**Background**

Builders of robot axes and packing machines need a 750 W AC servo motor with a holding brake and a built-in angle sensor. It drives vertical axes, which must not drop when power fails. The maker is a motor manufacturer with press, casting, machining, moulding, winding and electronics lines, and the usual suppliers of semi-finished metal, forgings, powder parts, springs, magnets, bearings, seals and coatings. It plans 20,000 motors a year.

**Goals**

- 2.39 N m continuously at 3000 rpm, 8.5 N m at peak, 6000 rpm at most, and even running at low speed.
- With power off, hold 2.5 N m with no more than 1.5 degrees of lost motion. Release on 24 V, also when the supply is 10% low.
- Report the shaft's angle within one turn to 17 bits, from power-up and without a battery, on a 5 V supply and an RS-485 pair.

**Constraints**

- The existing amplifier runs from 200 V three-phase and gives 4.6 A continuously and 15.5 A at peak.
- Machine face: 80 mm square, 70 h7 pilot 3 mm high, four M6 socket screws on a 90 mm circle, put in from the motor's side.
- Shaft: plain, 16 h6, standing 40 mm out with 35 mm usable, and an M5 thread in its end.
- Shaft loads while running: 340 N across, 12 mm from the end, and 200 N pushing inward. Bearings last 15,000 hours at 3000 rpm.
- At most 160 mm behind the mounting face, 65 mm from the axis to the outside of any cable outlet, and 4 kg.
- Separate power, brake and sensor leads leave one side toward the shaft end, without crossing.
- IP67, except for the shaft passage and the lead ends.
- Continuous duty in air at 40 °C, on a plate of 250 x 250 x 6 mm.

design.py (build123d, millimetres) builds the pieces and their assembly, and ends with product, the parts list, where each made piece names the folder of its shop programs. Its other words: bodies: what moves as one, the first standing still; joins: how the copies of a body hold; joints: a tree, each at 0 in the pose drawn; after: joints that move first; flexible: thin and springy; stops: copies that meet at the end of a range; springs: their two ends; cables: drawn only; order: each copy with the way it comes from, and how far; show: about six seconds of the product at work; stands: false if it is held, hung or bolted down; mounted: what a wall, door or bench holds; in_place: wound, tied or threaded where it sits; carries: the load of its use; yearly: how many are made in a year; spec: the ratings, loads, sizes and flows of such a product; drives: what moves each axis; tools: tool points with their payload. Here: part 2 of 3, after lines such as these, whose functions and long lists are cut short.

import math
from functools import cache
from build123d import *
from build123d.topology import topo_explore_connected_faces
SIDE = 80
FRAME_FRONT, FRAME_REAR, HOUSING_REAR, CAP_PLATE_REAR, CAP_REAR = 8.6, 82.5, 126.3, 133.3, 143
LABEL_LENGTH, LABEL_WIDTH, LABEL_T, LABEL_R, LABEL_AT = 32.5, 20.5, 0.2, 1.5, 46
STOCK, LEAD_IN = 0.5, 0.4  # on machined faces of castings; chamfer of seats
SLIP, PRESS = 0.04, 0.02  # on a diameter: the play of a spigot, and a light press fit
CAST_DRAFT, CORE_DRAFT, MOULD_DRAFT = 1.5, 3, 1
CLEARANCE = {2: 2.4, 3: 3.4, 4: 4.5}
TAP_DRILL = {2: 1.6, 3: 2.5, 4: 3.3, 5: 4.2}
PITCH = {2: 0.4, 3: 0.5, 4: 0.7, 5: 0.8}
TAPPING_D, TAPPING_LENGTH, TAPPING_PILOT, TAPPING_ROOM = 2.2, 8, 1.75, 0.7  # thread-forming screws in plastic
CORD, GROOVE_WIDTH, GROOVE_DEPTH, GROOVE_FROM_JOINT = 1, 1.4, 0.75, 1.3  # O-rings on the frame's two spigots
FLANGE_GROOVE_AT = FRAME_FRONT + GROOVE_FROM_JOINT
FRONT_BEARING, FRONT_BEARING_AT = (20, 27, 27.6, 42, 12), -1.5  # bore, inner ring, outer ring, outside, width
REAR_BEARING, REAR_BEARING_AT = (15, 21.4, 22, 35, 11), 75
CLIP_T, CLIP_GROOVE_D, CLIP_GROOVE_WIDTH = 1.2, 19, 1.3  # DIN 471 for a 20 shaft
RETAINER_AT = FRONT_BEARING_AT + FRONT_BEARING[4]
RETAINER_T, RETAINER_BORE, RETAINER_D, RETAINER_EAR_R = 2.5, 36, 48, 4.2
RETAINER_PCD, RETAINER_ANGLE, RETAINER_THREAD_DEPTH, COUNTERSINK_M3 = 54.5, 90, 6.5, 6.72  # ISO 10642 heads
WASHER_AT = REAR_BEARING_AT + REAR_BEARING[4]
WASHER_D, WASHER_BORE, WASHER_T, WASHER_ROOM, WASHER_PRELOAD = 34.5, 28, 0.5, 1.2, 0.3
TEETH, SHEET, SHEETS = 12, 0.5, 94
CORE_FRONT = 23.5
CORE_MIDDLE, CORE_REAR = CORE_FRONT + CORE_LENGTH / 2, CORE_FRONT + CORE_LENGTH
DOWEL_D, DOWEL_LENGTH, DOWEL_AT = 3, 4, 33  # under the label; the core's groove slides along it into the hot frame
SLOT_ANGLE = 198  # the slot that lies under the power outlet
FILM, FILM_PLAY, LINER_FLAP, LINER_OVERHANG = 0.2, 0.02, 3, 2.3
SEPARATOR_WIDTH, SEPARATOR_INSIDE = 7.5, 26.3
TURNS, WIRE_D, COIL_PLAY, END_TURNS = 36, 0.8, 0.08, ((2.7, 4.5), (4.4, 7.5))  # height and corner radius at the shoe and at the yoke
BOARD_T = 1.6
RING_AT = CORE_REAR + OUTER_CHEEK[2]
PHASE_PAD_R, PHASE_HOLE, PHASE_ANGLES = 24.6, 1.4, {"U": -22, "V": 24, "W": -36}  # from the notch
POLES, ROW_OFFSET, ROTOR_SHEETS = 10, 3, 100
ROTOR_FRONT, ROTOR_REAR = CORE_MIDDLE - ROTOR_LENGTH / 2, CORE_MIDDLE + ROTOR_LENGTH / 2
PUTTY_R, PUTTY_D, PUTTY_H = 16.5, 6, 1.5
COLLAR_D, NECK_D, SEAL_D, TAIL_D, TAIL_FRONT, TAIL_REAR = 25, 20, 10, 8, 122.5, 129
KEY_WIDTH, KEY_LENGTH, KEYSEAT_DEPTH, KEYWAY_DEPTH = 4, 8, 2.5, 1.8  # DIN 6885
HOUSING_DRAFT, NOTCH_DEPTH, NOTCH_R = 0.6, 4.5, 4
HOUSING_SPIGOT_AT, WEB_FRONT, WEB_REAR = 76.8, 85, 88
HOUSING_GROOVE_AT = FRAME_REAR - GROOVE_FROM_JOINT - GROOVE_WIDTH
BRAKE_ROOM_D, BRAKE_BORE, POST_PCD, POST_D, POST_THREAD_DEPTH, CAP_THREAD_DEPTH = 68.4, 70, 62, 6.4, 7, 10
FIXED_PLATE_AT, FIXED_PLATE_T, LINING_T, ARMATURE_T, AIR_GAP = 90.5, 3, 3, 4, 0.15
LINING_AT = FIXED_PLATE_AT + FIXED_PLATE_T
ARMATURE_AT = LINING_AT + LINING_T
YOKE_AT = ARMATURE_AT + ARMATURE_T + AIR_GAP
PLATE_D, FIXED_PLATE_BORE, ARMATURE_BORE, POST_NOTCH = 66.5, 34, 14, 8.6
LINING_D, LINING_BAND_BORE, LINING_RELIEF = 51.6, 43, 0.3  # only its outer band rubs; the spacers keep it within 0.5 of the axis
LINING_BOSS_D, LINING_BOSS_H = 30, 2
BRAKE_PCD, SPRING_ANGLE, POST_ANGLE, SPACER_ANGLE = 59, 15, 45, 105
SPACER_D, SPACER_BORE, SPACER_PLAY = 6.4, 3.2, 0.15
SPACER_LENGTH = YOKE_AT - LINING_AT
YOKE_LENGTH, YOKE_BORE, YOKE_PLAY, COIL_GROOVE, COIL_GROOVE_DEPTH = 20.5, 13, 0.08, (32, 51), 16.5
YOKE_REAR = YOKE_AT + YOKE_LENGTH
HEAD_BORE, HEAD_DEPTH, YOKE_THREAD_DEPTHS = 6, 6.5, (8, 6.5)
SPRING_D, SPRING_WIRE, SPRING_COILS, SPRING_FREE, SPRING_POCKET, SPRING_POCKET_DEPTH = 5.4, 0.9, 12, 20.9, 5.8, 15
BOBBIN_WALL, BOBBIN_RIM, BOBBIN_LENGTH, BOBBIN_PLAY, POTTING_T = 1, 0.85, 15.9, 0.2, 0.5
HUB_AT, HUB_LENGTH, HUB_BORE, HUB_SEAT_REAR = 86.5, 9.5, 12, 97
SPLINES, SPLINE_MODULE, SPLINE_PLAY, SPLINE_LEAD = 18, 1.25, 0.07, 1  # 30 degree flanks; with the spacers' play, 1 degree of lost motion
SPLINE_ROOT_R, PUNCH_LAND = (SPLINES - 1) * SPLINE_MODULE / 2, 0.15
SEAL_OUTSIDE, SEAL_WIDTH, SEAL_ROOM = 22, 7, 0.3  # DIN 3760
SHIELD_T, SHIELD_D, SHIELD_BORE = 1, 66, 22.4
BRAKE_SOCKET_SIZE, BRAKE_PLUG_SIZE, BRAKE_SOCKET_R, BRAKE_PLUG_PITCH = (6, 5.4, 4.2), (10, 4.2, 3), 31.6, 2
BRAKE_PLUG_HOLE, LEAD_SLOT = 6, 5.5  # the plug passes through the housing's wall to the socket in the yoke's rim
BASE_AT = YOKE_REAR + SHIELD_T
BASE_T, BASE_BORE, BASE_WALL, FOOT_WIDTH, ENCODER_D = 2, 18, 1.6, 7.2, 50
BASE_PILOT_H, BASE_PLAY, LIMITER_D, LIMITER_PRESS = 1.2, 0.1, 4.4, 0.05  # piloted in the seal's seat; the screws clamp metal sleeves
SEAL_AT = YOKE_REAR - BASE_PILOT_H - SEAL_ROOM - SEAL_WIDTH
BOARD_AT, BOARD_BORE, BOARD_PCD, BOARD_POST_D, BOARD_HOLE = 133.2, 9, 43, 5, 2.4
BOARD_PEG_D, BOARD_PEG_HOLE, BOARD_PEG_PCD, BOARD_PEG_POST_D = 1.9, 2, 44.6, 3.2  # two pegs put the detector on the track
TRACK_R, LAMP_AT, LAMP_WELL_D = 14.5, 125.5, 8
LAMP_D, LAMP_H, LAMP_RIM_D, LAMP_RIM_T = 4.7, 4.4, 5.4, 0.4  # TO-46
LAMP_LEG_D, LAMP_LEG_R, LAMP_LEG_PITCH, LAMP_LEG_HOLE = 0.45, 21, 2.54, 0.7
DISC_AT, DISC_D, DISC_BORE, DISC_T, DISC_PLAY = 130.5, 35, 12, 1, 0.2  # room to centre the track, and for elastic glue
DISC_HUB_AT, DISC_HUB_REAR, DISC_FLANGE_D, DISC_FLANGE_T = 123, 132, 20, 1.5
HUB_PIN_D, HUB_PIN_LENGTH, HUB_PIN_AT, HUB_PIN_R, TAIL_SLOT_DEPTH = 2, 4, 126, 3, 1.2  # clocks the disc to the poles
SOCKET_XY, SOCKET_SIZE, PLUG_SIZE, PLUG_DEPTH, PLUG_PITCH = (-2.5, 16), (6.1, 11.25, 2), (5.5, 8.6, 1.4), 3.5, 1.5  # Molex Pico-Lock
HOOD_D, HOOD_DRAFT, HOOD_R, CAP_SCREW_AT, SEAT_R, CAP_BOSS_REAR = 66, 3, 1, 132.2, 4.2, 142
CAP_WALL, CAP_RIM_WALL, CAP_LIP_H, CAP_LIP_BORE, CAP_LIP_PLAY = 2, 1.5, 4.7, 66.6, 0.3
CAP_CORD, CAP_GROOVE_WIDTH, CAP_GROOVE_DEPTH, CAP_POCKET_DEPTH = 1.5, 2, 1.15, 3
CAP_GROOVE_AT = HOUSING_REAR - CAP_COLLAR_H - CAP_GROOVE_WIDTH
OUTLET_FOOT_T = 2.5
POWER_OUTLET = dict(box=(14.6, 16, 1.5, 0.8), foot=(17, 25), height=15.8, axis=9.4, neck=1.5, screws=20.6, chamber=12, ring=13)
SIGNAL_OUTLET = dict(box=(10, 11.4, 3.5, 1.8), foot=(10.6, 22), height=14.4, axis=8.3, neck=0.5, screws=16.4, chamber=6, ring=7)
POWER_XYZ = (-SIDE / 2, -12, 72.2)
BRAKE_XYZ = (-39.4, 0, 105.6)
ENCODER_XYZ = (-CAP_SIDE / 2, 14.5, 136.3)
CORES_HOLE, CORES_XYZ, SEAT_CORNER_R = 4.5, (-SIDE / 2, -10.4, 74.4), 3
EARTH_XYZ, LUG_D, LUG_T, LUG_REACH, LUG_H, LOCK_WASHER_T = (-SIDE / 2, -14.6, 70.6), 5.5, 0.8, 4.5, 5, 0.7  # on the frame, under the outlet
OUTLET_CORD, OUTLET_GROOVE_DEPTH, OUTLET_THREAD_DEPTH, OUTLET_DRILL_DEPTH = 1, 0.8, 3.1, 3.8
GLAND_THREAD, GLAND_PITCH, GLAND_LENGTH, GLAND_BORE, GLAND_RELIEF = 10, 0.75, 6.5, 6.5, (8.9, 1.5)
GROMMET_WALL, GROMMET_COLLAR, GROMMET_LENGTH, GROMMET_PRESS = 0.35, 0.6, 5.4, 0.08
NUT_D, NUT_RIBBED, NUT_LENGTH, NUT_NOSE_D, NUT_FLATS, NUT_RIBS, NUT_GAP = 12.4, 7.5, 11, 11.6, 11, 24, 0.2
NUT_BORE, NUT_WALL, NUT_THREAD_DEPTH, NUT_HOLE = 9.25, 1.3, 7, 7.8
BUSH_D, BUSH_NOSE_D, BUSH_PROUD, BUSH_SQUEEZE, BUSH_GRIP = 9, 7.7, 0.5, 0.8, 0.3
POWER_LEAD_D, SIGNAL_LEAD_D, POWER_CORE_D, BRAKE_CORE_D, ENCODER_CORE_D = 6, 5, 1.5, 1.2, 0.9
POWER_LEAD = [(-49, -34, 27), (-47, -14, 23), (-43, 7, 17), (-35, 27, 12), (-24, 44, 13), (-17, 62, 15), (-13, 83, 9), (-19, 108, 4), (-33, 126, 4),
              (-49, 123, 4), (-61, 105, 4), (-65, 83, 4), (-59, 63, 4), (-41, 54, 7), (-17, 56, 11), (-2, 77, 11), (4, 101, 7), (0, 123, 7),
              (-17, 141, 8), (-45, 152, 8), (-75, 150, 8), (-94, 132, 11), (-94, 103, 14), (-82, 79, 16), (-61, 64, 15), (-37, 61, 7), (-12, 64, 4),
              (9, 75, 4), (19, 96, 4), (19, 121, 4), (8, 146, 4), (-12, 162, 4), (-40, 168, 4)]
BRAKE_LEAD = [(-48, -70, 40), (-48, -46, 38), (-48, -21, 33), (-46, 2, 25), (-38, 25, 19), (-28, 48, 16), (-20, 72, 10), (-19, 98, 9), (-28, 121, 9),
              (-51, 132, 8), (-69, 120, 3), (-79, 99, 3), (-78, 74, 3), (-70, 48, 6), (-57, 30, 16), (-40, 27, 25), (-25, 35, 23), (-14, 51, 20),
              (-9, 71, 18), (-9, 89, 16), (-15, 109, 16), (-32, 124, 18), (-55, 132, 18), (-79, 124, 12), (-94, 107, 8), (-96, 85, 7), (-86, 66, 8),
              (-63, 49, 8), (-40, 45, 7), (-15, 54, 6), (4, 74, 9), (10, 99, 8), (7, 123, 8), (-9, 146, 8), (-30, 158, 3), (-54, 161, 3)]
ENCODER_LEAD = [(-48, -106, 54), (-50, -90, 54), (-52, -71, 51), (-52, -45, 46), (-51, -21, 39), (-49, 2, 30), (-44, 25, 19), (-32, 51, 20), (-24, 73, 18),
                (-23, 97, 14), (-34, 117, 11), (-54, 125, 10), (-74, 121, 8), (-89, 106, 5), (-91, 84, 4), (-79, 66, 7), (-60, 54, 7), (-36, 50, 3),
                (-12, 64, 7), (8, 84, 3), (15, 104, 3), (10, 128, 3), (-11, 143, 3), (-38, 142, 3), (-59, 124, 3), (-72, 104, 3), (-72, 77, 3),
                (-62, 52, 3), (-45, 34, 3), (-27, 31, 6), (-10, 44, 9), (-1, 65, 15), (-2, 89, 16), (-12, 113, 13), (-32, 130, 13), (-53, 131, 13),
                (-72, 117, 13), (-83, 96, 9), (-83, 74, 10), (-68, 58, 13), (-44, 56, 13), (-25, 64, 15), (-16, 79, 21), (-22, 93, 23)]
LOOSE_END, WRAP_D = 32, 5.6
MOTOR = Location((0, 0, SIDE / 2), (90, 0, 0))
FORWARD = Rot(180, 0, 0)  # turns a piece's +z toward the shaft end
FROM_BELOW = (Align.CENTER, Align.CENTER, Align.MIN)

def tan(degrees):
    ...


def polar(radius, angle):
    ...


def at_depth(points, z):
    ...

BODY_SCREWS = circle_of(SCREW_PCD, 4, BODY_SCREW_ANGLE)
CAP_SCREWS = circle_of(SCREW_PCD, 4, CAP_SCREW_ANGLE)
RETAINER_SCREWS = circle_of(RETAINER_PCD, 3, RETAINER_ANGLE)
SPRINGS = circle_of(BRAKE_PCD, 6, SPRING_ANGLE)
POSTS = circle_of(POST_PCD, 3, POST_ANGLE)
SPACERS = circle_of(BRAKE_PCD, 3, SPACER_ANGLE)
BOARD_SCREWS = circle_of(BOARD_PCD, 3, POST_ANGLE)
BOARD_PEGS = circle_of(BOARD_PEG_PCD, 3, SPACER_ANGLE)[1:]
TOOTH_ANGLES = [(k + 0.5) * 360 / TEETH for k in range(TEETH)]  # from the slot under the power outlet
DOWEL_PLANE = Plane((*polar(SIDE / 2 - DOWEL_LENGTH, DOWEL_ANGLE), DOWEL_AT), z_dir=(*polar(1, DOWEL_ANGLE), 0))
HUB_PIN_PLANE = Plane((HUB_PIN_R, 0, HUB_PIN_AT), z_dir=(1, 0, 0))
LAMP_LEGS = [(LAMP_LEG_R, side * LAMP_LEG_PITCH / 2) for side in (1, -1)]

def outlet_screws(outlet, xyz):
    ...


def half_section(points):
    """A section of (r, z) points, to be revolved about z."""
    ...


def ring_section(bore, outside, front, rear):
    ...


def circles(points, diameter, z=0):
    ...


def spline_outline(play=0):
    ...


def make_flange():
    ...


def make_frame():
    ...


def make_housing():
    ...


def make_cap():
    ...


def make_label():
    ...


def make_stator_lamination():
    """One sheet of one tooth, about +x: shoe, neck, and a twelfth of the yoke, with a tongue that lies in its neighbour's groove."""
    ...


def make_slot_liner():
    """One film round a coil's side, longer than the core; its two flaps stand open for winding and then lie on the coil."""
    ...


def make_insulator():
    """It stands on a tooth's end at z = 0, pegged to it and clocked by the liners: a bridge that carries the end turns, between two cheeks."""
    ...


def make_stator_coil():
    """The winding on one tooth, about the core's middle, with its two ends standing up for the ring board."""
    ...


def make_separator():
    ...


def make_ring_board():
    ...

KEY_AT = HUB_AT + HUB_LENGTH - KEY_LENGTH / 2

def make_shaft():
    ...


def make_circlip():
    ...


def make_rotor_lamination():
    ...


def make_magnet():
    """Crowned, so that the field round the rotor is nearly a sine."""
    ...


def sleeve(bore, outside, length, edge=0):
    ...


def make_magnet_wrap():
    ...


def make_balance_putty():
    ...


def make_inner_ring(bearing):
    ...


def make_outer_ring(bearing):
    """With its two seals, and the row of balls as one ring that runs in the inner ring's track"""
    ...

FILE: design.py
def make_retainer():
    with BuildPart() as retainer:
        with BuildSketch():
            Circle(RETAINER_D / 2)
            add(circles(RETAINER_SCREWS, 2 * RETAINER_EAR_R))
            fillet([v for v in vertices() if abs(Vector(v).length - RETAINER_D / 2) < 0.01 and abs(v.Y) > 0.01], 4)
            Circle(RETAINER_BORE / 2, mode=Mode.SUBTRACT)
        extrude(amount=RETAINER_T)
        with Locations(*at_depth(RETAINER_SCREWS, RETAINER_T)):
            CounterSinkHole(CLEARANCE[3] / 2, COUNTERSINK_M3 / 2, counter_sink_angle=90)
    return retainer.part


def make_wave_washer():
    """Three waves, 2 high when free, press with 90 N; drawn only a little higher than their room"""
    swing = (WASHER_ROOM + WASHER_PRELOAD - WASHER_T) / 2
    rims = [Edge.make_spline([(*polar(d / 2, a), swing * (1 + math.cos(math.radians(3 * a)))) for a in range(0, 360, 15)], periodic=True,
                             parameters=list(range(25))) for d in (WASHER_BORE, WASHER_D)]
    with BuildPart() as washer:
        add(Solid.extrude(Face.make_surface_from_curves(*rims), (0, 0, WASHER_T)))
    return washer.part


# ---------------------------------------------------------------- brake

def yoke_bore_path():
    """From the back: the seat of the encoder's base and of the dust seal, then the bore."""
    seat, floor = SEAL_OUTSIDE / 2, SEAL_AT - YOKE_AT
    return [(seat + LEAD_IN, YOKE_LENGTH), (seat, YOKE_LENGTH - LEAD_IN), (seat, floor), (YOKE_BORE / 2, floor), (YOKE_BORE / 2, 0)]


def yoke_rim_path():
    rim = (BRAKE_BORE - YOKE_PLAY) / 2
    return [(rim - LEAD_IN, 0), (rim, LEAD_IN), (rim, YOKE_LENGTH - LEAD_IN), (rim - LEAD_IN, YOKE_LENGTH)]


LEAD_SLOT_DEPTH = BRAKE_XYZ[2] + BRAKE_SOCKET_SIZE[2] / 2 - YOKE_AT


def make_yoke():
    with BuildPart() as yoke:
        revolve(half_section([*yoke_bore_path(), *yoke_rim_path()]), Axis.Z)
        revolve(ring_section(*COIL_GROOVE, 0, COIL_GROOVE_DEPTH), Axis.Z, mode=Mode.SUBTRACT)
        with Locations((-BRAKE_PCD / 2, 0, 0)):
            Box(14, LEAD_SLOT, LEAD_SLOT_DEPTH, align=FROM_BELOW, mode=Mode.SUBTRACT)
        extrude(circles(SPRINGS, SPRING_POCKET), SPRING_POCKET_DEPTH, mode=Mode.SUBTRACT)
        extrude(circles(POSTS, CLEARANCE[3]), YOKE_LENGTH, mode=Mode.SUBTRACT)
        extrude(circles(POSTS, HEAD_BORE, YOKE_LENGTH), -HEAD_DEPTH, mode=Mode.SUBTRACT)
        extrude(circles(SPACERS, TAP_DRILL[3]), YOKE_LENGTH, mode=Mode.SUBTRACT)
        extrude(circles(SPACERS, 3), YOKE_THREAD_DEPTHS[0], mode=Mode.SUBTRACT)
        extrude(circles(SPACERS, 3, YOKE_LENGTH), -YOKE_THREAD_DEPTHS[1], mode=Mode.SUBTRACT)
    return yoke.part


BOBBIN_AT = YOKE_AT + COIL_GROOVE_DEPTH - BOBBIN_LENGTH
BOBBIN_BORE, BOBBIN_D = COIL_GROOVE[0] + BOBBIN_PLAY, COIL_GROOVE[1] - 1.5 * BOBBIN_PLAY
BOBBIN_BARREL = BOBBIN_BORE + 2 * BOBBIN_WALL


def make_bobbin():
    with BuildPart() as bobbin:
        revolve(ring_section(BOBBIN_BORE, BOBBIN_D, 0, BOBBIN_LENGTH), Axis.Z)
        extrude(circles([(0, 0)], BOBBIN_BORE, BOBBIN_LENGTH), -BOBBIN_LENGTH, taper=-0.6, mode=Mode.SUBTRACT)
        revolve(half_section([(BOBBIN_BARREL / 2, BOBBIN_WALL), (BOBBIN_D / 2, BOBBIN_RIM), (BOBBIN_D / 2, BOBBIN_LENGTH - BOBBIN_RIM),
                              (BOBBIN_BARREL / 2, BOBBIN_LENGTH - BOBBIN_WALL)]), Axis.Z, mode=Mode.SUBTRACT)
    return bobbin.part


def make_brake_coil():
    return sleeve(BOBBIN_BARREL, BOBBIN_D - 0.3, BOBBIN_LENGTH - 2 * BOBBIN_WALL)


def make_brake_potting():
    return sleeve(*COIL_GROOVE, POTTING_T)


def make_brake_spring():
    return sleeve(SPRING_D - 2 * SPRING_WIRE, SPRING_D, SPRING_POCKET_DEPTH + AIR_GAP)


def brake_plate_outline(bore, slots=0):
    """Notches clear the housing's posts; slots, if any, take the torque on the spacers."""
    with BuildSketch() as sketch:
        Circle(PLATE_D / 2)
        for pcd, angle, width in ((POST_PCD, POST_ANGLE, POST_NOTCH), (BRAKE_PCD, SPACER_ANGLE, slots)):
            if width:
                with PolarLocations(pcd / 2 + 5, 3, angle):
                    SlotCenterToCenter(10, width, mode=Mode.SUBTRACT)
        fillet([v for v in sketch.vertices() if abs(Vector(v).length - PLATE_D / 2) < 0.01 and abs(v.Y) > 0.01], 1.5)
        Circle(bore / 2, mode=Mode.SUBTRACT)
    return sketch.sketch


def make_armature():
    with BuildPart() as armature:
        extrude(brake_plate_outline(ARMATURE_BORE, SPACER_D + SPACER_PLAY), ARMATURE_T)
    return armature.part


def make_fixed_plate():
    with BuildPart() as plate:
        extrude(brake_plate_outline(FIXED_PLATE_BORE), FIXED_PLATE_T)
        extrude(circles(SPACERS, CLEARANCE[3]), FIXED_PLATE_T, mode=Mode.SUBTRACT)
    return plate.part


def make_spacer():
    return sleeve(SPACER_BORE, SPACER_D, SPACER_LENGTH)


def make_friction_disc(stock=0):
    """Its boss stands in the fixed plate's bore, and takes the hub in by a chamfered mouth."""
    rim, band, relief, boss = LINING_D / 2, LINING_BAND_BORE / 2, LINING_RELIEF, LINING_BOSS_D / 2
    face = [(band - relief, relief), (band + stock, -stock), (rim - relief - stock, -stock), (rim, relief)]
    mouth = [(0, SPLINE_LEAD - LINING_BOSS_H), (SPLINE_ROOT_R, SPLINE_LEAD - LINING_BOSS_H), (SPLINE_ROOT_R + SPLINE_LEAD, -LINING_BOSS_H)]
    with BuildPart() as disc:
        revolve(half_section([*mouth, (boss, -LINING_BOSS_H), (boss + 0.4, relief, 1), *face, *((r, LINING_T - z) for r, z in reversed(face)), (0, LINING_T - relief)]), Axis.Z)
        extrude(spline_outline(SPLINE_PLAY), LINING_T, both=True, mode=Mode.SUBTRACT)
    return disc.part


def hub_prism(bore=HUB_BORE):
    with BuildPart() as hub:
        extrude(spline_outline(), HUB_LENGTH, dir=(0, 0, 1))
        with BuildSketch():
            Circle(bore / 2)
            Rectangle(HUB_BORE / 2 + KEYWAY_DEPTH, KEY_WIDTH + SLIP, align=(Align.MIN, Align.CENTER))
        extrude(amount=HUB_LENGTH, mode=Mode.SUBTRACT)
    return hub.part


def make_brake_hub(bore=HUB_BORE):
    """The teeth are pointed, tips and flanks, toward the friction disc; the bore is chamfered toward the shaft's seat."""
    seat, low = HUB_BORE / 2, HUB_LENGTH - SPLINE_LEAD
    with BuildPart() as hub:
        extrude(spline_outline(), low, dir=(0, 0, 1))
        extrude(Pos(0, 0, low) * spline_outline(-PUNCH_LAND), SPLINE_LEAD, dir=(0, 0, 1), taper=30)
        add(hub_prism(bore), mode=Mode.INTERSECT)
        revolve(half_section([(0, 0), (seat + LEAD_IN, 0), (seat, LEAD_IN), (0, LEAD_IN)]), Axis.Z, mode=Mode.SUBTRACT)
    return hub.part


def make_key():
    with BuildPart() as key:
        with BuildSketch():
            SlotOverall(KEY_LENGTH, KEY_WIDTH)
        extrude(amount=KEY_WIDTH)
    return key.part


def make_dust_seal():
    shaft, seat = SEAL_D / 2, SEAL_OUTSIDE / 2 + 0.05
    with BuildPart() as seal:
        revolve(half_section([(seat - 1.5, 0), (seat, 0), (seat, SEAL_WIDTH), (shaft + 0.8, SEAL_WIDTH), (shaft - 0.15, 1.4), (shaft + 0.5, 0.8),
                              (shaft + 1.6, SEAL_WIDTH - 1.2), (seat - 1.5, SEAL_WIDTH - 1.2)]), Axis.Z)
    return seal.part


def make_shield():
    """Keeps the brake's field from the encoder."""
    with BuildPart() as shield:
        revolve(ring_section(SHIELD_BORE, SHIELD_D, 0, SHIELD_T), Axis.Z)
        extrude(circles(SPACERS, CLEARANCE[3]), SHIELD_T, mode=Mode.SUBTRACT)
    return shield.part


# ---------------------------------------------------------------- encoder

def make_encoder_base():
    top, ledge, wall = BOARD_AT - BASE_AT, LAMP_AT - BASE_AT, ENCODER_D / 2 - BASE_WALL
    pilot, tip = (SEAL_OUTSIDE - BASE_PLAY) / 2, -SHIELD_T - BASE_PILOT_H
    with BuildPart() as base:
        revolve(half_section([(BASE_BORE / 2, tip), (pilot - 0.3, tip), (pilot, tip + 0.3), (pilot, 0), (ENCODER_D / 2 + 0.2, 0),
                              (ENCODER_D / 2, top), (wall, top), (wall - 0.2, BASE_T, 0.8), (BASE_BORE / 2, BASE_T), (BASE_BORE / 2 - 0.1, 0)]), Axis.Z)
        with BuildSketch():
            with PolarLocations(BRAKE_PCD / 2 - 2.5, 3, SPACER_ANGLE):
                SlotCenterToCenter(5, FOOT_WIDTH)
        extrude(amount=BASE_T)
        extrude(circles(BOARD_SCREWS, BOARD_POST_D + 0.3, BASE_T), top - BASE_T, taper=MOULD_DRAFT)
        extrude(circles(BOARD_PEGS, BOARD_PEG_POST_D + 0.3, BASE_T), top - BASE_T, taper=MOULD_DRAFT)
        extrude(circles(BOARD_PEGS, BOARD_PEG_D, top), BOARD_T + LEAD_IN)
        chamfer(base.edges().group_by(Axis.Z)[-1], LEAD_IN)
        extrude(circles([(TRACK_R, 0)], LAMP_WELL_D, BASE_T), ledge + 3 - BASE_T, taper=MOULD_DRAFT)
        extrude(circles([(TRACK_R, 0)], LAMP_RIM_D + 0.2, ledge), 3, mode=Mode.SUBTRACT)
        with Locations((TRACK_R + 2, 0, BASE_T)):  # the way of the lamp's legs
            Box(6, LAMP_LEG_PITCH + 1, top, align=FROM_BELOW, mode=Mode.SUBTRACT)
        extrude(circles(SPACERS, LIMITER_D), BASE_T, mode=Mode.SUBTRACT)
        extrude(circles(BOARD_SCREWS, TAPPING_PILOT, top), BOARD_T - TAPPING_LENGTH - TAPPING_ROOM, mode=Mode.SUBTRACT)
    return base.part


def make_lamp():
    """A collimated infrared emitter, its legs formed to reach the board past the disc."""
    drop, reach, top = 0.8, LAMP_LEG_R - TRACK_R, BOARD_AT + BOARD_T + 0.8 - LAMP_AT
    with BuildPart() as lamp:
        Cylinder(LAMP_D / 2, LAMP_H, align=FROM_BELOW)
        fillet(lamp.edges().sort_by(Axis.Z)[-1], 1.2)
        Cylinder(LAMP_RIM_D / 2, LAMP_RIM_T, align=FROM_BELOW)
        for _, y in LAMP_LEGS:
            with BuildLine() as leg:
                FilletPolyline((0, y, 0.5), (0, y, -drop), (reach, y, -drop), (reach, y, top), radius=0.5)
            with BuildSketch(Plane((0, y, 0.5))):
                Circle(LAMP_LEG_D / 2)
            sweep(path=leg.wire())
    return lamp.part


def disc_hub_path():
    """Outside, from the open end back to the screw's seat."""
    body, flange, seat = DISC_BORE / 2, DISC_FLANGE_D / 2, (DISC_BORE - DISC_PLAY) / 2
    return [(body, DISC_HUB_AT), (body, DISC_AT - DISC_FLANGE_T), (flange, DISC_AT - DISC_FLANGE_T), (flange, DISC_AT), (seat, DISC_AT),
            (seat, DISC_HUB_REAR - 0.3), (seat - 0.3, DISC_HUB_REAR)]


def disc_hub_bore_path():
    return [(TAIL_D / 2 + 0.3, DISC_HUB_AT), (TAIL_D / 2, DISC_HUB_AT + 0.3), (TAIL_D / 2, TAIL_REAR), (CLEARANCE[3] / 2, TAIL_REAR)]


def make_disc_hub():
    """Of steel, which grows with heat nearly as the glass does."""
    with BuildPart() as hub:
        revolve(half_section([*disc_hub_path(), (CLEARANCE[3] / 2, DISC_HUB_REAR), *reversed(disc_hub_bore_path())]), Axis.Z)
        with Locations(HUB_PIN_PLANE):
            Cylinder((HUB_PIN_D - PRESS) / 2, HUB_PIN_LENGTH, align=FROM_BELOW, mode=Mode.SUBTRACT)
    return hub.part


def make_code_disc():
    with BuildPart() as disc:
        revolve(ring_section(DISC_BORE, DISC_D, 0, DISC_T), Axis.Z)
        chamfer(disc.edges().filter_by(GeomType.CIRCLE), 0.2)
    return disc.part


def make_encoder_board():
    with BuildPart() as board:
        revolve(ring_section(BOARD_BORE, ENCODER_D, 0, BOARD_T), Axis.Z)
        extrude(circles(BOARD_SCREWS, BOARD_HOLE), BOARD_T, mode=Mode.SUBTRACT)
        extrude(circles(BOARD_PEGS, BOARD_PEG_HOLE), BOARD_T, mode=Mode.SUBTRACT)
        extrude(circles(LAMP_LEGS, LAMP_LEG_HOLE), BOARD_T, mode=Mode.SUBTRACT)
    return board.part


def make_socket(size, plug_size):
    """Its mouth faces +x; a slot in the roof keys the plug."""
    length, width, height = size
    with BuildPart() as socket:
        Box(length, width, height, align=FROM_BELOW)
        with Locations(((length - PLUG_DEPTH) / 2, 0, height / 2)):
            Box(PLUG_DEPTH, plug_size[1], plug_size[2], mode=Mode.SUBTRACT)
            Box(PLUG_DEPTH, 2, height, align=FROM_BELOW, mode=Mode.SUBTRACT)
    return socket.part


def make_plug(size, socket_size):
    length, width, height = size
    with BuildPart() as plug:
        Box(length, width + PRESS, height + PRESS, align=(Align.MIN, Align.CENTER, Align.CENTER))
        Box(length, 1.8, socket_size[2] / 2, align=(Align.MIN, Align.CENTER, Align.MIN))
    return plug.part


# ---------------------------------------------------------------- outlets

def gland_root(outlet):
    return outlet["box"][0] / 2 + outlet["neck"]


def gland_path(outlet):
    """The threaded spigot for the nut, from its tip back to the relief."""
    root, r, (relief_d, relief) = gland_root(outlet), GLAND_THREAD / 2, GLAND_RELIEF
    return [(r - 0.5, root + GLAND_LENGTH), (r, root + GLAND_LENGTH - 0.5), (r, root + relief), (relief_d / 2, root + relief), (relief_d / 2, root)]


FOOT_PLANE = Plane((0, 0, 0), x_dir=(1, 0, 0), z_dir=(0, 1, 0))


def outlet_room(outlet):
    """The chamber in which the cores turn, and the O-ring's groove round it."""
    with BuildPart() as room:
        with BuildSketch(FOOT_PLANE):
            Circle(outlet["chamber"] / 2)
        extrude(amount=outlet["height"] - CAP_WALL, taper=0.6)
        with BuildSketch(FOOT_PLANE):
            Circle(outlet["ring"] / 2 + 1.25 * OUTLET_CORD)
        extrude(amount=OUTLET_GROOVE_DEPTH)
    return room.part


def outlet_moulding(outlet):
    """An elbow that stands on y = 0, with its spigot along +z."""
    length, width, rear_r, top_r = outlet["box"]
    tip, spigot = gland_root(outlet) + GLAND_LENGTH, GLAND_THREAD / 2 + 0.15
    with BuildPart() as moulding:
        with BuildSketch(FOOT_PLANE):
            Rectangle(width, length)
            fillet(vertices().group_by(Axis.Y)[-1], rear_r)
            fillet(vertices().group_by(Axis.Y)[0], top_r + 0.4)
        extrude(amount=outlet["height"], taper=0.6)
        fillet(moulding.edges().group_by(Axis.Y)[-1], top_r)
        with BuildSketch(FOOT_PLANE):
            RectangleRounded(outlet["foot"][1], outlet["foot"][0], 2.8)
        extrude(amount=OUTLET_FOOT_T)
        with Locations((0, outlet["axis"], 0)):
            Cone(spigot + 0.15, spigot, tip, align=FROM_BELOW)
            Cone(GLAND_BORE / 2 - 0.15, GLAND_BORE / 2, tip, align=FROM_BELOW, mode=Mode.SUBTRACT)
        add(outlet_room(outlet), mode=Mode.SUBTRACT)
        with BuildSketch(FOOT_PLANE):
            with GridLocations(outlet["screws"], 0, 2, 1):
                Circle(CLEARANCE[2] / 2)
        extrude(amount=OUTLET_FOOT_T, mode=Mode.SUBTRACT)
    return moulding.part


def make_outlet(outlet):
    # The gland's thread is cut on the moulded spigot
    path, outside = gland_path(outlet), GLAND_THREAD / 2 + 0.6
    with BuildPart() as elbow:
        add(outlet_moulding(outlet))
        waste = revolve(half_section([*path, (outside, path[-1][1]), (outside, path[0][1])]), Axis.Z, mode=Mode.PRIVATE)
        with Locations((0, outlet["axis"], 0)):
            add(waste, mode=Mode.SUBTRACT)
    return elbow.part


def make_power_outlet():
    return make_outlet(POWER_OUTLET)


def make_signal_outlet():
    return make_outlet(SIGNAL_OUTLET)


def nut_moulding():
    shoulder, lean = NUT_LENGTH - NUT_WALL, NUT_RIBBED * tan(0.6)
    with BuildPart() as nut:
        revolve(half_section([(NUT_BORE / 2, 0), (NUT_D / 2, 0), (NUT_D / 2 - lean, NUT_RIBBED), (NUT_NOSE_D / 2, NUT_RIBBED + 0.5), (NUT_NOSE_D / 2, NUT_LENGTH - 0.8),
                              (NUT_NOSE_D / 2 - 0.8, NUT_LENGTH), (NUT_HOLE / 2, NUT_LENGTH), (NUT_HOLE / 2, shoulder), (NUT_BORE / 2 - 0.09, shoulder)]), Axis.Z)
        with BuildSketch():
            with PolarLocations(NUT_D / 2 + 0.1, NUT_RIBS, 180 / NUT_RIBS):
                Circle(0.4)
        extrude(amount=NUT_RIBBED + 0.5, taper=-0.6, mode=Mode.SUBTRACT)
        with BuildSketch(Plane.XY.offset(NUT_RIBBED + 0.5)):  # spanner flats on the nose
            Circle(NUT_D)
            RegularPolygon(NUT_FLATS / 2, 6, major_radius=False, mode=Mode.SUBTRACT)
        extrude(amount=NUT_LENGTH, mode=Mode.SUBTRACT)
    return nut.part


def make_gland_nut():
    with BuildPart() as nut:
        add(nut_moulding())
        Cylinder(GLAND_THREAD / 2, NUT_THREAD_DEPTH, align=FROM_BELOW, mode=Mode.SUBTRACT)
    return nut.part


def make_bush(lead_d):
    """Squeezed between spigot and nut, it seals and grips the lead."""
    body, nose = NUT_GAP + NUT_LENGTH - NUT_WALL - GLAND_LENGTH, NUT_GAP + NUT_LENGTH + BUSH_PROUD - GLAND_LENGTH
    bore = (lead_d - BUSH_GRIP) / 2
    with BuildPart() as bush:
        revolve(half_section([(bore, -BUSH_SQUEEZE), (BUSH_D / 2, -BUSH_SQUEEZE), (BUSH_D / 2, body), (BUSH_NOSE_D / 2, body), (BUSH_NOSE_D / 2, nose),
                              (bore, nose)]), Axis.Z)
    return bush.part


def make_power_bush():
    return make_bush(POWER_LEAD_D)


def make_signal_bush():
    return make_bush(SIGNAL_LEAD_D)


# ---------------------------------------------------------------- standard parts

def make_grommet():
    """Pressed into the frame's hole under the power outlet."""
    outside, bore, collar = (CORES_HOLE + GROMMET_PRESS) / 2, CORES_HOLE / 2 - GROMMET_WALL, CORES_HOLE / 2 + 0.5
    with BuildPart() as grommet:
        revolve(half_section([(bore, -GROMMET_COLLAR), (collar, -GROMMET_COLLAR), (collar, 0), (outside, 0), (outside, GROMMET_LENGTH - 0.5),
                              (outside - 0.15, GROMMET_LENGTH), (bore, GROMMET_LENGTH)]), Axis.Z)
    return grommet.part


def make_cap_screw(size, length):
    head, socket = {3: (5.5, 2.5), 4: (7, 3)}[size]
    with BuildPart() as screw:
        revolve(half_section([(0, -length), (0.38 * size, -length), (size / 2, 0.12 * size - length), (size / 2, 0), (head / 2, 0), (head / 2, 0.9 * size),
                              (0.45 * head, size), (0, size)]), Axis.Z)
        with BuildSketch(Plane.XY.offset(size)):
            RegularPolygon(socket / 2, 6, major_radius=False)
        extrude(amount=-0.55 * size, mode=Mode.SUBTRACT)
    return screw.part


def make_button_screw(length):
    """M3."""
    with BuildPart() as screw:
        revolve(half_section([(0, -length), (1.2, -length), (1.5, 0.3 - length), (1.5, 0), (2.85, 0), (2.85, 1.65, 1.3), (0, 1.65)]), Axis.Z)
        with BuildSketch(Plane.XY.offset(1.65)):
            RegularPolygon(1, 6, major_radius=False)
        extrude(amount=-1.1, mode=Mode.SUBTRACT)
    return screw.part


def make_countersunk_screw(length):
    """M3; its origin is the top of its head."""
    head = COUNTERSINK_M3 / 2
    with BuildPart() as screw:
        revolve(half_section([(0, -length), (1.2, -length), (1.5, 0.3 - length), (1.5, 1.5 - head), (head, 0), (0, 0)]), Axis.Z)
        with BuildSketch():
            RegularPolygon(1, 6, major_radius=False)
        extrude(amount=-1.3, mode=Mode.SUBTRACT)
    return screw.part


def make_pan_screw(size, length):
    head, height, point, tip = {2: (4, 1.6, 0.24, 1.5), TAPPING_D: (4.2, 1.8, 1.76, 0.4), 3: (5.6, 2.4, 0.36, 2.3)}[size]
    with BuildPart() as screw:
        revolve(half_section([(0, -length), (tip / 2, -length), (size / 2, point - length), (size / 2, 0), (head / 2, 0), (head / 2, height), (0, height)]), Axis.Z)
        fillet(screw.edges().sort_by(Axis.Z)[-1], 0.55 * height)
        with BuildSketch(Plane.XY.offset(height)):
            Rectangle(0.55 * head, 0.12 * head)
            Rectangle(0.12 * head, 0.55 * head)
        extrude(amount=-0.55 * height, mode=Mode.SUBTRACT)
    return screw.part


def make_earth_screw(length):
    """M3, with its spring washer captive and pressed flat; its origin is under the washer."""
    with BuildPart() as screw:
        with Locations((0, 0, LOCK_WASHER_T)):
            add(make_pan_screw(3, length))
        Cylinder(LUG_D / 2, LOCK_WASHER_T, align=FROM_BELOW)
    return screw.part


def make_dowel(d, length):
    with BuildPart() as dowel:
        Cylinder(d / 2, length, align=FROM_BELOW)
        chamfer(dowel.edges().filter_by(GeomType.CIRCLE), d / 10)
    return dowel.part


def make_o_ring(bore, cord=CORD):
    with BuildPart() as ring:
        Torus((bore + cord) / 2, cord / 2)
    return ring.part


def make_earth_lug():
    """A ring terminal whose barrel is bent upright."""
    with BuildPart() as lug:
        with BuildSketch():
            Circle(LUG_D / 2)
            Rectangle(LUG_REACH, 2.4, align=(Align.MIN, Align.CENTER))
            Circle(1.6, mode=Mode.SUBTRACT)
        extrude(amount=LUG_T)
        with Locations((LUG_REACH, 0, 0)):
            add(sleeve(POWER_CORE_D, POWER_CORE_D + LUG_T * 1.5, LUG_H))
    return lug.part


# ---------------------------------------------------------------- places

def place(z, xy=(0, 0), turn=0):
    return MOTOR * Pos(*xy, z) * Rot(0, 0, turn)


def on_table(x, y, z):
    return list((MOTOR * Pos(x, y, z)).position)


def outlet_place(xyz):
    return MOTOR * Plane(xyz, x_dir=(0, -1, 0), z_dir=(0, 0, -1)).location


def gland_place(outlet, xyz, along):
    return outlet_place(xyz) * Pos(0, outlet["axis"], gland_root(outlet) + along)


def outlet_screw_places(outlet, xyz):
    return [MOTOR * Location((x - OUTLET_FOOT_T, y, z), (0, -90, 0)) for x, y, z in outlet_screws(outlet, xyz)]


def outlet_ring_place(xyz):
    return MOTOR * Location((xyz[0] - OUTLET_GROOVE_DEPTH / 2, *xyz[1:]), (0, 90, 0))


OUTLETS = [(POWER_OUTLET, POWER_XYZ), (SIGNAL_OUTLET, BRAKE_XYZ), (SIGNAL_OUTLET, ENCODER_XYZ)]
TEETH_PLACED = [SLOT_ANGLE + angle for angle in TOOTH_ANGLES]
SOCKET_PLACE = place(BOARD_AT + BOARD_T, SOCKET_XY)
PLUG_PLACE = SOCKET_PLACE * Pos(SOCKET_SIZE[0] / 2 - PLUG_DEPTH, 0, SOCKET_SIZE[2] / 2)
BRAKE_SOCKET_PLACE = place(YOKE_AT + LEAD_SLOT_DEPTH, (-BRAKE_SOCKET_R, 0), 180) * FORWARD
BRAKE_PLUG_PLACE = BRAKE_SOCKET_PLACE * Pos(BRAKE_SOCKET_SIZE[0] / 2 - PLUG_DEPTH, 0, BRAKE_SOCKET_SIZE[2] / 2)
EARTH_PLACE = MOTOR * Plane(EARTH_XYZ, x_dir=(0, 0, 1), z_dir=(-1, 0, 0)).location

if __name__ == "__main__":
    stator_lamination, rotor_lamination, magnet = make_stator_lamination(), make_rotor_lamination(), make_magnet()
    liner, insulator, stator_coil, separator, putty = make_slot_liner(), make_insulator(), make_stator_coil(), make_separator(), make_balance_putty()
    spring, spacer, signal_outlet, nut, signal_bush = make_brake_spring(), make_spacer(), make_signal_outlet(), make_gland_nut(), make_signal_bush()
    body_screw, cap_screw, brake_screw = make_cap_screw(4, 120), make_cap_screw(4, 14), make_cap_screw(3, 20)
    retainer_screw, plate_screw, base_screw = make_countersunk_screw(8), make_button_screw(16), make_pan_screw(3, 8)
    outlet_screw, tapping_screw = make_pan_screw(2, 5), make_pan_screw(TAPPING_D, TAPPING_LENGTH)
    signal_ring, limiter = make_o_ring(SIGNAL_OUTLET["ring"], OUTLET_CORD), sleeve(SPACER_BORE, LIMITER_D + LIMITER_PRESS, BASE_T)
    assembly = Compound(children=[
        MOTOR * make_flange(),  # Flange-1
        MOTOR * make_frame(),  # Frame-1
        MOTOR * make_housing(),  # Brake housing-1
        MOTOR * make_cap(),  # Encoder cap-1
        MOTOR * Location((0, SIDE / 2, LABEL_AT), (-90, 0, 0)) * make_label(),  # Label-1
        *[place(HOUSING_REAR - NOTCH_DEPTH, xy) * body_screw for xy in BODY_SCREWS],  # Body screw
        *[place(CAP_SCREW_AT, xy) * cap_screw for xy in CAP_SCREWS],  # Cap screw
        place(FLANGE_GROOVE_AT + GROOVE_WIDTH / 2) * make_o_ring(73),  # Flange O-ring-1
        place(HOUSING_GROOVE_AT + GROOVE_WIDTH / 2) * make_o_ring(73),  # Housing O-ring-1

        place(CAP_GROOVE_AT + CAP_GROOVE_WIDTH / 2) * make_o_ring(69.5, CAP_CORD),  # Cap O-ring-1
        *[place(CORE_FRONT + k * SHEET, turn=angle) * stator_lamination for angle in TEETH_PLACED for k in range(SHEETS)],  # Stator lamination
        *[place(CORE_MIDDLE, turn=angle) * liner for angle in TEETH_PLACED],  # Slot liner
        *[place(CORE_MIDDLE, turn=angle) * FORWARD * liner for angle in TEETH_PLACED],  # Slot liner
        *[place(CORE_FRONT, turn=angle) * FORWARD * insulator for angle in TEETH_PLACED],  # Tooth insulator
        *[place(CORE_REAR, turn=angle) * insulator for angle in TEETH_PLACED],  # Tooth insulator
        *[place(CORE_MIDDLE, turn=angle) * stator_coil for angle in TEETH_PLACED],  # Stator coil
        *[place(CORE_MIDDLE, turn=angle - TOOTH_ANGLES[0]) * Location((SEPARATOR_INSIDE + SEPARATOR_WIDTH / 2, FILM / 2, 0), (90, 0, 0)) * separator
          for angle in TEETH_PLACED],  # Coil separator
        MOTOR * DOWEL_PLANE.location * make_dowel(DOWEL_D, DOWEL_LENGTH),  # Stator dowel-1
        place(RING_AT, turn=SLOT_ANGLE) * make_ring_board(),  # Ring board-1
        EARTH_PLACE * make_earth_lug(),  # Earth lug-1
        EARTH_PLACE * Pos(0, 0, LUG_T) * make_earth_screw(6),  # Earth screw-1
        MOTOR * make_shaft(),  # Shaft-1
        *[place(ROTOR_FRONT + k * SHEET) * rotor_lamination for k in range(ROTOR_SHEETS // 2)],  # Rotor lamination
        *[place(CORE_MIDDLE + (k + 1) * SHEET) * FORWARD * rotor_lamination for k in range(ROTOR_SHEETS // 2)],  # Rotor lamination
        *[place(z, turn=side * ROW_OFFSET / 2 + 360 * k / POLES) * magnet for z, side in ((ROTOR_FRONT, 1), (CORE_MIDDLE, -1)) for k in range(POLES)],  # Magnet
        place(ROTOR_FRONT) * make_magnet_wrap(),  # Magnet wrap-1
        place(ROTOR_FRONT, (0, PUTTY_R)) * FORWARD * putty,  # Balance putty-1
        place(ROTOR_REAR, (0, -PUTTY_R)) * putty,  # Balance putty-2
        place(FRONT_BEARING_AT - CLIP_T, turn=270) * make_circlip(),  # Circlip-1
        place(FRONT_BEARING_AT) * make_inner_ring(FRONT_BEARING),  # Front bearing inner ring-1
        place(FRONT_BEARING_AT) * make_outer_ring(FRONT_BEARING),  # Front bearing outer ring-1
        place(RETAINER_AT) * make_retainer(),  # Bearing retainer-1
        *[place(RETAINER_AT + RETAINER_T, xy) * retainer_screw for xy in RETAINER_SCREWS],  # Retainer screw
        place(REAR_BEARING_AT) * make_inner_ring(REAR_BEARING),  # Rear bearing inner ring-1
        place(REAR_BEARING_AT) * make_outer_ring(REAR_BEARING),  # Rear bearing outer ring-1
        place(WASHER_AT - WASHER_PRELOAD) * make_wave_washer(),  # Wave washer-1
        MOTOR * Plane((HUB_BORE / 2 - KEYSEAT_DEPTH, 0, KEY_AT), x_dir=(0, 0, 1), z_dir=(1, 0, 0)).location * make_key(),  # Key-1
        place(HUB_AT) * make_brake_hub(),  # Brake hub-1
        place(FIXED_PLATE_AT) * make_fixed_plate(),  # Fixed plate-1
        place(LINING_AT) * make_friction_disc(),  # Friction disc-1
        place(ARMATURE_AT) * make_armature(),  # Armature-1
        place(YOKE_AT) * make_yoke(),  # Brake yoke-1
        place(BOBBIN_AT) * make_bobbin(),  # Brake bobbin-1
        place(BOBBIN_AT + BOBBIN_WALL) * make_brake_coil(),  # Brake coil-1
        place(BOBBIN_AT - POTTING_T) * make_brake_potting(),  # Brake potting-1
        BRAKE_SOCKET_PLACE * make_socket(BRAKE_SOCKET_SIZE, BRAKE_PLUG_SIZE),  # Brake socket-1
        BRAKE_PLUG_PLACE * make_plug(BRAKE_PLUG_SIZE, BRAKE_SOCKET_SIZE),  # Brake plug-1
        *[place(YOKE_AT - AIR_GAP, xy) * spring for xy in SPRINGS],  # Brake spring
        *[place(LINING_AT, xy) * spacer for xy in SPACERS],  # Brake spacer
        *[place(FIXED_PLATE_AT, xy) * FORWARD * plate_screw for xy in SPACERS],  # Plate screw
        *[place(YOKE_REAR - HEAD_DEPTH, xy) * brake_screw for xy in POSTS],  # Brake screw
        place(SEAL_AT) * make_dust_seal(),  # Dust seal-1
        place(YOKE_REAR) * make_shield(),  # Shield plate-1
        place(BASE_AT) * make_encoder_base(),  # Encoder base-1
        *[place(BASE_AT, xy) * limiter for xy in SPACERS],  # Base sleeve
        *[place(BASE_AT + BASE_T, xy) * base_screw for xy in SPACERS],  # Base screw
        place(LAMP_AT, (TRACK_R, 0)) * make_lamp(),  # Encoder lamp-1
        MOTOR * make_disc_hub(),  # Disc hub-1
        MOTOR * HUB_PIN_PLANE.location * make_dowel(HUB_PIN_D, HUB_PIN_LENGTH),  # Hub pin-1
        place(DISC_AT) * make_code_disc(),  # Code disc-1
        place(DISC_HUB_REAR) * make_cap_screw(3, 8),  # Disc screw-1
        place(BOARD_AT) * make_encoder_board(),  # Encoder board-1
        *[place(BOARD_AT + BOARD_T, xy) * tapping_screw for xy in BOARD_SCREWS],  # Tapping screw
        SOCKET_PLACE * make_socket(SOCKET_SIZE, PLUG_SIZE),  # Encoder socket-1
        PLUG_PLACE * make_plug(PLUG_SIZE, SOCKET_SIZE),  # Encoder plug-1
        MOTOR * Location(CORES_XYZ, (0, 90, 0)) * make_grommet(),  # Power grommet-1
        outlet_place(POWER_XYZ) * make_power_outlet(),  # Power outlet-1
        *[outlet_place(xyz) * signal_outlet for xyz in (BRAKE_XYZ, ENCODER_XYZ)],  # Signal outlet
        outlet_ring_place(POWER_XYZ) * make_o_ring(POWER_OUTLET["ring"], OUTLET_CORD),  # Power outlet O-ring-1
        *[outlet_ring_place(xyz) * signal_ring for xyz in (BRAKE_XYZ, ENCODER_XYZ)],  # Signal outlet O-ring
        *[spot * outlet_screw for outlet, xyz in OUTLETS[:2] for spot in outlet_screw_places(outlet, xyz)],  # Outlet screw
        *[spot * tapping_screw for spot in outlet_screw_places(*OUTLETS[2])],  # Tapping screw
        gland_place(*OUTLETS[0], GLAND_LENGTH) * make_power_bush(),  # Power bush-1
        *[gland_place(outlet, xyz, GLAND_LENGTH) * signal_bush for outlet, xyz in OUTLETS[1:]],  # Signal bush
        *[gland_place(outlet, xyz, NUT_GAP) * nut for outlet, xyz in OUTLETS],  # Gland nut
    ])


# ---------------------------------------------------------------- wiring

def headings(spots):
    """At each point, the bisector of its two spans."""
    spans = [(b - a).normalized() for a, b in zip(spots, spots[1:])]
    return [spans[0], *((a + b).normalized() for a, b in zip(spans, spans[1:])), spans[-1]]


def cable(d, colour, spots):
    return {"d": d, "finish": f"{colour} plastic", "through": [["stator", [round(v, 2) for v in p], [round(v, 3) for v in w]] for p, w in zip(spots, headings(spots))]}


def jacket(outlet, xyz, points):
    """From inside the outlet's spigot, straight through the nut, to its far end."""
    return [*(gland_place(outlet, xyz, along).position for along in (-1, GLAND_LENGTH, NUT_LENGTH + 3)), *map(Vector, points)]


def beyond_end(spots, length, aside=0):
    way = Vector(spots[-1].X - spots[-2].X, spots[-1].Y - spots[-2].Y, 0).normalized().rotate(Axis.Z, 22)
    return spots[-1] + way * length + way.cross(Vector(0, 0, 1)) * aside


def cores(d, spots, spread, ways):
    """Each core runs unbroken from its loose end, through the jacket, along its way in the motor to its terminal."""
    for k, (colour, way) in enumerate(ways):
        aside, up = polar(0.53 * d / math.sin(math.pi / len(ways)), 360 * k / len(ways))
        laid = [p + w.cross(Vector(0, 0, 1)).normalized() * aside + Vector(0, 0, up) for p, w in zip(spots, headings(spots))]
        fan = (k - (len(ways) - 1) / 2) * d * spread
        yield cable(d, colour, [beyond_end(spots, LOOSE_END, fan), beyond_end(spots, LOOSE_END / 2, 0.7 * fan), *laid[:0:-1], *(Vector(on_table(*p)) for p in way)])


def elbow(outlet, xyz, y, radius, layer=0, goal=None):
    """Points of a core that leaves the jacket and turns down toward its goal on the seat, y to the side and layer to the outside of the bend."""
    x, z = xyz[0] - outlet["axis"] - layer, xyz[2] - gland_root(outlet) + 1
    _, goal_y, goal_z = goal or xyz
    straight, radius = goal_z - radius, radius + layer
    turn = [(x + radius - polar(radius, a)[0], y + xyz[1] + (goal_y - xyz[1]) * share, straight + polar(radius, a)[1]) for a, share in ((0, 0.7), (45, 0.9), (90, 1))]
    return [(x, y + xyz[1] + (goal_y - xyz[1]) * 0.4, z), *turn]


def power_way(y, layer, angle, swing):
    """Through the frame, up between two coils and through the ring board's notch, then in a bow, swing degrees wide, to the pad at that angle from it."""
    x, middle, z, radius = CORES_XYZ[0] + GROMMET_LENGTH - 0.4, CORES_XYZ[1] + y, CORES_XYZ[2] + layer, 3.4 * POWER_CORE_D - layer
    rise = [(x + polar(radius, a)[1], middle + (1 + y / 4) * (a / 90) ** 2, z + radius - polar(radius, a)[0]) for a in (0, 45, 90)]
    start, pad = Vector(rise[-1][:2]), Vector(polar(PHASE_PAD_R, SLOT_ANGLE + angle))
    span, top = pad - start, WEB_FRONT - POWER_CORE_D
    bow = [(*tuple(start + span.rotate(Axis.Z, swing * (1 - share)) * share)[:2], top - drop) for share, drop in ((0.12, 1.2), (0.5, 0), (0.88, 1.2))]
    return [*elbow(POWER_OUTLET, POWER_XYZ, y, 5.5, layer, CORES_XYZ), *rise, *bow, (pad.X, pad.Y, RING_AT + BOARD_T)]


def earth_way():
    """Straight from the jacket to its lug."""
    x, y, z = EARTH_XYZ[0], EARTH_XYZ[1], EARTH_XYZ[2] + LUG_REACH
    return [*elbow(POWER_OUTLET, POWER_XYZ, -POWER_CORE_D, 3 * POWER_CORE_D, goal=(x, y + POWER_CORE_D, z)), (x - LUG_H / 2, y, z)]


def brake_way(y):
    back = BRAKE_SOCKET_R + BRAKE_SOCKET_SIZE[0] / 2 - PLUG_DEPTH + BRAKE_PLUG_SIZE[0]
    return [*elbow(SIGNAL_OUTLET, BRAKE_XYZ, y, 3 * BRAKE_CORE_D), (1 - back, y, BRAKE_XYZ[2])]


def brake_tail(y):
    """From the socket's pin to the coil, potted in the yoke's slot."""
    return [Vector(on_table(-r, y, BRAKE_XYZ[2])) for r in (BRAKE_SOCKET_R - BRAKE_SOCKET_SIZE[0] / 2 + 0.5, BOBBIN_D / 2 - 0.5)]


def encoder_way(k):
    """Through the cap's boss, round a service loop over the board, and into the plug."""
    y, level = k * ENCODER_CORE_D, CAP_REAR - CAP_WALL - 2.4
    mouth = SOCKET_XY[0] + SOCKET_SIZE[0] / 2 - PLUG_DEPTH + PLUG_SIZE[0]
    way = [*elbow(SIGNAL_OUTLET, ENCODER_XYZ, y, 3.2), (-28, ENCODER_XYZ[1] + y, ENCODER_XYZ[2] + 0.6)]
    way += [(-26 + polar(10 + y, a)[0], ENCODER_XYZ[1] - 10 + polar(10 + y, a)[1], level - a / 60) for a in (60, 25)]
    way += [(*polar(15.5 - y, a), level) for a in (195, 235, 275, 315, 355, 30)]
    way += [(mouth + 5, SOCKET_XY[1] - 1.5 - 1.3 * y, level - 1.9)]
    return [*way, *((x, SOCKET_XY[1] - k * PLUG_PITCH, BOARD_AT + BOARD_T + SOCKET_SIZE[2] / 2) for x in (mouth + 1, mouth - 1))]


CORE_SPACING = 1.06 * POWER_CORE_D
POWER_WAYS = [("red", power_way(0, -0.58 * CORE_SPACING, PHASE_ANGLES["U"], 0)), ("black", power_way(CORE_SPACING / 2, 0.29 * CORE_SPACING, PHASE_ANGLES["W"], 32)),
              ("white", power_way(-CORE_SPACING / 2, 0.29 * CORE_SPACING, PHASE_ANGLES["V"], 0)), ("green", earth_way())]
BRAKE_WAYS = [("yellow", brake_way(side * BRAKE_PLUG_PITCH / 2)) for side in (-1, 1)]
ENCODER_WAYS = [(colour, encoder_way(k)) for k, colour in enumerate(("red", "black", "brown", "blue", "grey"), -2)]
POWER_JACKET, BRAKE_JACKET, ENCODER_JACKET = (jacket(*outlet, points) for outlet, points in zip(OUTLETS, (POWER_LEAD, BRAKE_LEAD, ENCODER_LEAD)))


def copies(name, count, first=1):
    return [f"{name}-{k}" for k in range(first, first + count)]


def made(folder, material, finish, **more):
    return {"folder": folder, "material": material, "finish": finish, **more}


def thread(male, d, start, end, pitch=None):
    return {"male": male, "d": d, "pitch": pitch or PITCH[d], "from": list(start), "to": list(end)}


def gland_thread(outlet):
    start, end = ((0, outlet["axis"], gland_root(outlet) + z) for z in (GLAND_LENGTH, GLAND_RELIEF[1]))
    return thread(True, GLAND_THREAD, start, end, GLAND_PITCH)


def put(names, way, travel):
    return {"put": [names] if isinstance(names, str) else names, "from": way, "travel": travel}


def one_by_one(names, way, travel):
    return [put(name, way, travel) for name in names]


FRONT, REAR, LEFT, RIGHT, ABOVE = [0, 1, 0], [0, -1, 0], [-1, 0, 0], [1, 0, 0], [0, 0, 1]
DOWEL_WAY = list((MOTOR * DOWEL_PLANE.location).z_axis.direction)
TOOTH_STACKS, ROTOR_STACK = [copies("Stator lamination", SHEETS, k * SHEETS + 1) for k in range(TEETH)], copies("Rotor lamination", ROTOR_SHEETS)
LINERS, LIMITERS = copies("Slot liner", 2 * TEETH), copies("Base sleeve", 3)
INSULATORS, COILS, SEPARATORS = copies("Tooth insulator", 2 * TEETH), copies("Stator coil", TEETH), copies("Coil separator", TEETH)
MAGNETS, BRAKE_SPRINGS = copies("Magnet", 2 * POLES), copies("Brake spring", 6)
FRONT_RINGS, REAR_RINGS = ([f"{end} bearing {ring} ring-1" for ring in ("inner", "outer")] for end in ("Front", "Rear"))
BLACK_STEEL = "blackened steel"
SEALED_6004, SEALED_6202 = ({"bought": f"ball bearing {size}-2RS C3, sealed both sides, greased for life", "material": "bearing steel 100Cr6", "finish": "steel"}
                            for size in (6004, 6202))

product = {
    "name": "AC servo motor 750 W with holding brake",
    "yearly": 20000,
    "pieces": {
        "Flange": made("flange", "aluminium A380", "aluminium"),
        "Frame": made("frame", "aluminium 6063-T6", "black paint"),
        "Brake housing": made("brake_housing", "aluminium A380", "aluminium"),
        "Encoder cap": made("encoder_cap", "PBT-GF30", "black plastic"),
        "Label": made("label", "PET", "white plastic"),
        "Stator lamination": made("stator_lamination", "electrical steel M400-50A", "steel"),
        "Tooth insulator": made("tooth_insulator", "PPS-GF40", "#e6dcc0 plastic"),
        "Ring board": made("ring_board", "FR4", "green plastic"),
        "Shaft": made("shaft", "steel C45", "steel"),
        "Rotor lamination": made("rotor_lamination", "electrical steel M400-50A", "steel"),
        "Bearing retainer": made("bearing_retainer", "steel DC01", "zinc steel"),
        "Brake hub": made("brake_hub", "sintered steel", "steel"),
        "Fixed plate": made("fixed_plate", "steel DC01", "zinc steel"),
        "Friction disc": made("friction_disc", "bakelite", "#4a3a2a plastic"),
        "Armature": made("armature", "steel DC01", "zinc steel"),
        "Brake yoke": made("brake_yoke", "mild steel S235", "zinc steel"),
        "Brake bobbin": made("brake_bobbin", "PPS-GF40", "#e6dcc0 plastic"),
        "Brake spring": made("brake_spring", "spring steel", "steel"),
        "Brake spacer": made("brake_spacer", "sintered steel", "steel"),
        "Shield plate": made("shield_plate", "galvanised steel DX51D", "zinc steel"),
        "Encoder base": made("encoder_base", "PBT-GF30", "black plastic"),
        "Disc hub": made("disc_hub", "free-cutting steel 11SMnPb30", BLACK_STEEL),
        "Encoder board": made("encoder_board", "FR4", "green plastic"),
        "Power outlet": made("power_outlet", "PBT-GF30 V0", "black plastic", threads=[gland_thread(POWER_OUTLET)]),
        "Signal outlet": made("signal_outlet", "PBT-GF30 V0", "black plastic", threads=[gland_thread(SIGNAL_OUTLET)]),
        "Gland nut": made("gland_nut", "PBT-GF30 V0", "black plastic", threads=[thread(False, GLAND_THREAD, (0, 0, 0), (0, 0, NUT_THREAD_DEPTH), GLAND_PITCH)]),
        "Power bush": made("power_bush", "rubber NBR", "black rubber"),
        "Signal bush": made("signal_bush", "rubber NBR", "black rubber"),
        "Stator coil": {"bought": f"enamelled copper wire {WIRE_D} mm, grade 2, class F, {TURNS} turns", "material": "copper", "finish": "copper", "grams": 21},
        "Slot liner": {"bought": "slot insulation, polyester-aramid laminate 0.2 mm, class F, creased and cut to length", "material": "PET", "finish": "white plastic",
                       "grams": 0.3, "flexible": True},
        "Coil separator": {"bought": "slot insulation, polyester-aramid laminate 0.2 mm, class F, cut to 7.5 x 51.6", "material": "PET", "finish": "white plastic",
                           "grams": 0.1},
        "Brake coil": {"bought": "enamelled copper wire 0.25 mm, class F, 1390 turns, 24 V 9 W", "material": "copper", "finish": "copper", "grams": 81},
        "Brake potting": {"bought": "epoxy potting resin, class F", "material": "resin", "finish": "black plastic", "grams": 1},
        "Magnet": {"bought": "NdFeB arc magnet N45UH 12 x 25 x 3, nickel plated", "material": "neodymium", "finish": "chrome", "grams": 5.7},
        "Magnet wrap": {"bought": "glass-fibre roving in epoxy resin", "material": "resin", "finish": "#d9cf9a plastic", "grams": 3},
        "Balance putty": {"bought": "epoxy balancing putty", "material": "resin", "finish": "blue plastic", "grams": 0.1},
        "Front bearing inner ring": {**SEALED_6004, "grams": 19},
        "Front bearing outer ring": {**SEALED_6004, "grams": 50},
        "Rear bearing inner ring": {**SEALED_6202, "grams": 12},
        "Rear bearing outer ring": {**SEALED_6202, "grams": 33},
        "Circlip": {"bought": "circlip DIN 471 20 x 1.2", "material": "spring steel", "finish": BLACK_STEEL, "grams": 1.3, "flexible": True},
        "Wave washer": {"bought": "bearing preload wave washer 34.5 x 28 x 0.5", "material": "spring steel", "finish": BLACK_STEEL, "grams": 1.3, "flexible": True},
        "Key": {"bought": "parallel key DIN 6885 A 4 x 4 x 8", "material": "steel C45", "finish": "steel", "grams": 0.9},
        "Dust seal": {"bought": "shaft seal DIN 3760 A 10 x 22 x 7, FKM, greased", "material": "rubber FKM", "finish": "black rubber", "grams": 3},
        "Code disc": {"bought": "chromium-on-glass code disc 35 x 12 x 1, nonius tracks of 512, 511 and 496 lines", "material": "glass", "finish": "clear", "grams": 2.1},
        "Encoder lamp": {"bought": "infrared LED 850 nm 20 mA with collimating lens, TO-46", "material": "steel", "finish": "gold", "grams": 0.3},
        "Encoder socket": {"bought": "Molex Pico-Lock header 504050-0591, 105 C", "material": "PA6", "finish": "#e6dcc0 plastic", "grams": 0.3},
        "Encoder plug": {"bought": "Molex Pico-Lock plug 504051-0501 with contacts, 105 C", "material": "PA6", "finish": "white plastic", "grams": 0.2},
        "Brake socket": {"bought": "keyed 2-pole header, 2 mm pitch, 2 A, 125 C", "material": "PA6-GF30", "finish": "#e6dcc0 plastic", "grams": 0.2},
        "Brake plug": {"bought": "keyed 2-pole crimp plug, 2 mm pitch, 2 A, 125 C", "material": "PA6-GF30", "finish": "white plastic", "grams": 0.2},
        "Base sleeve": {"bought": "knurled compression limiter for M3, 4.4 x 2", "material": "brass C360", "finish": "brass", "grams": 0.1},
        "Earth lug": {"bought": "ring terminal M3, 0.75 mm2, bent 90 degrees, tinned", "material": "copper", "finish": "zinc steel", "grams": 0.3},
        "Power grommet": {"bought": "nylon shoulder bush for a 4.5 mm hole, 5.4 long", "material": "PA6", "finish": "white plastic", "grams": 0.04},
        "Flange O-ring": {"bought": "ORING 73x1"},
        "Housing O-ring": {"bought": "ORING 73x1"},
        "Cap O-ring": {"bought": "ORING 69.5x1.5"},
        "Power outlet O-ring": {"bought": "ORING 13x1"},
        "Signal outlet O-ring": {"bought": "ORING 7x1"},
        "Stator dowel": {"bought": "ISO2338 3x4"},
        "Hub pin": {"bought": "ISO2338 2x4"},
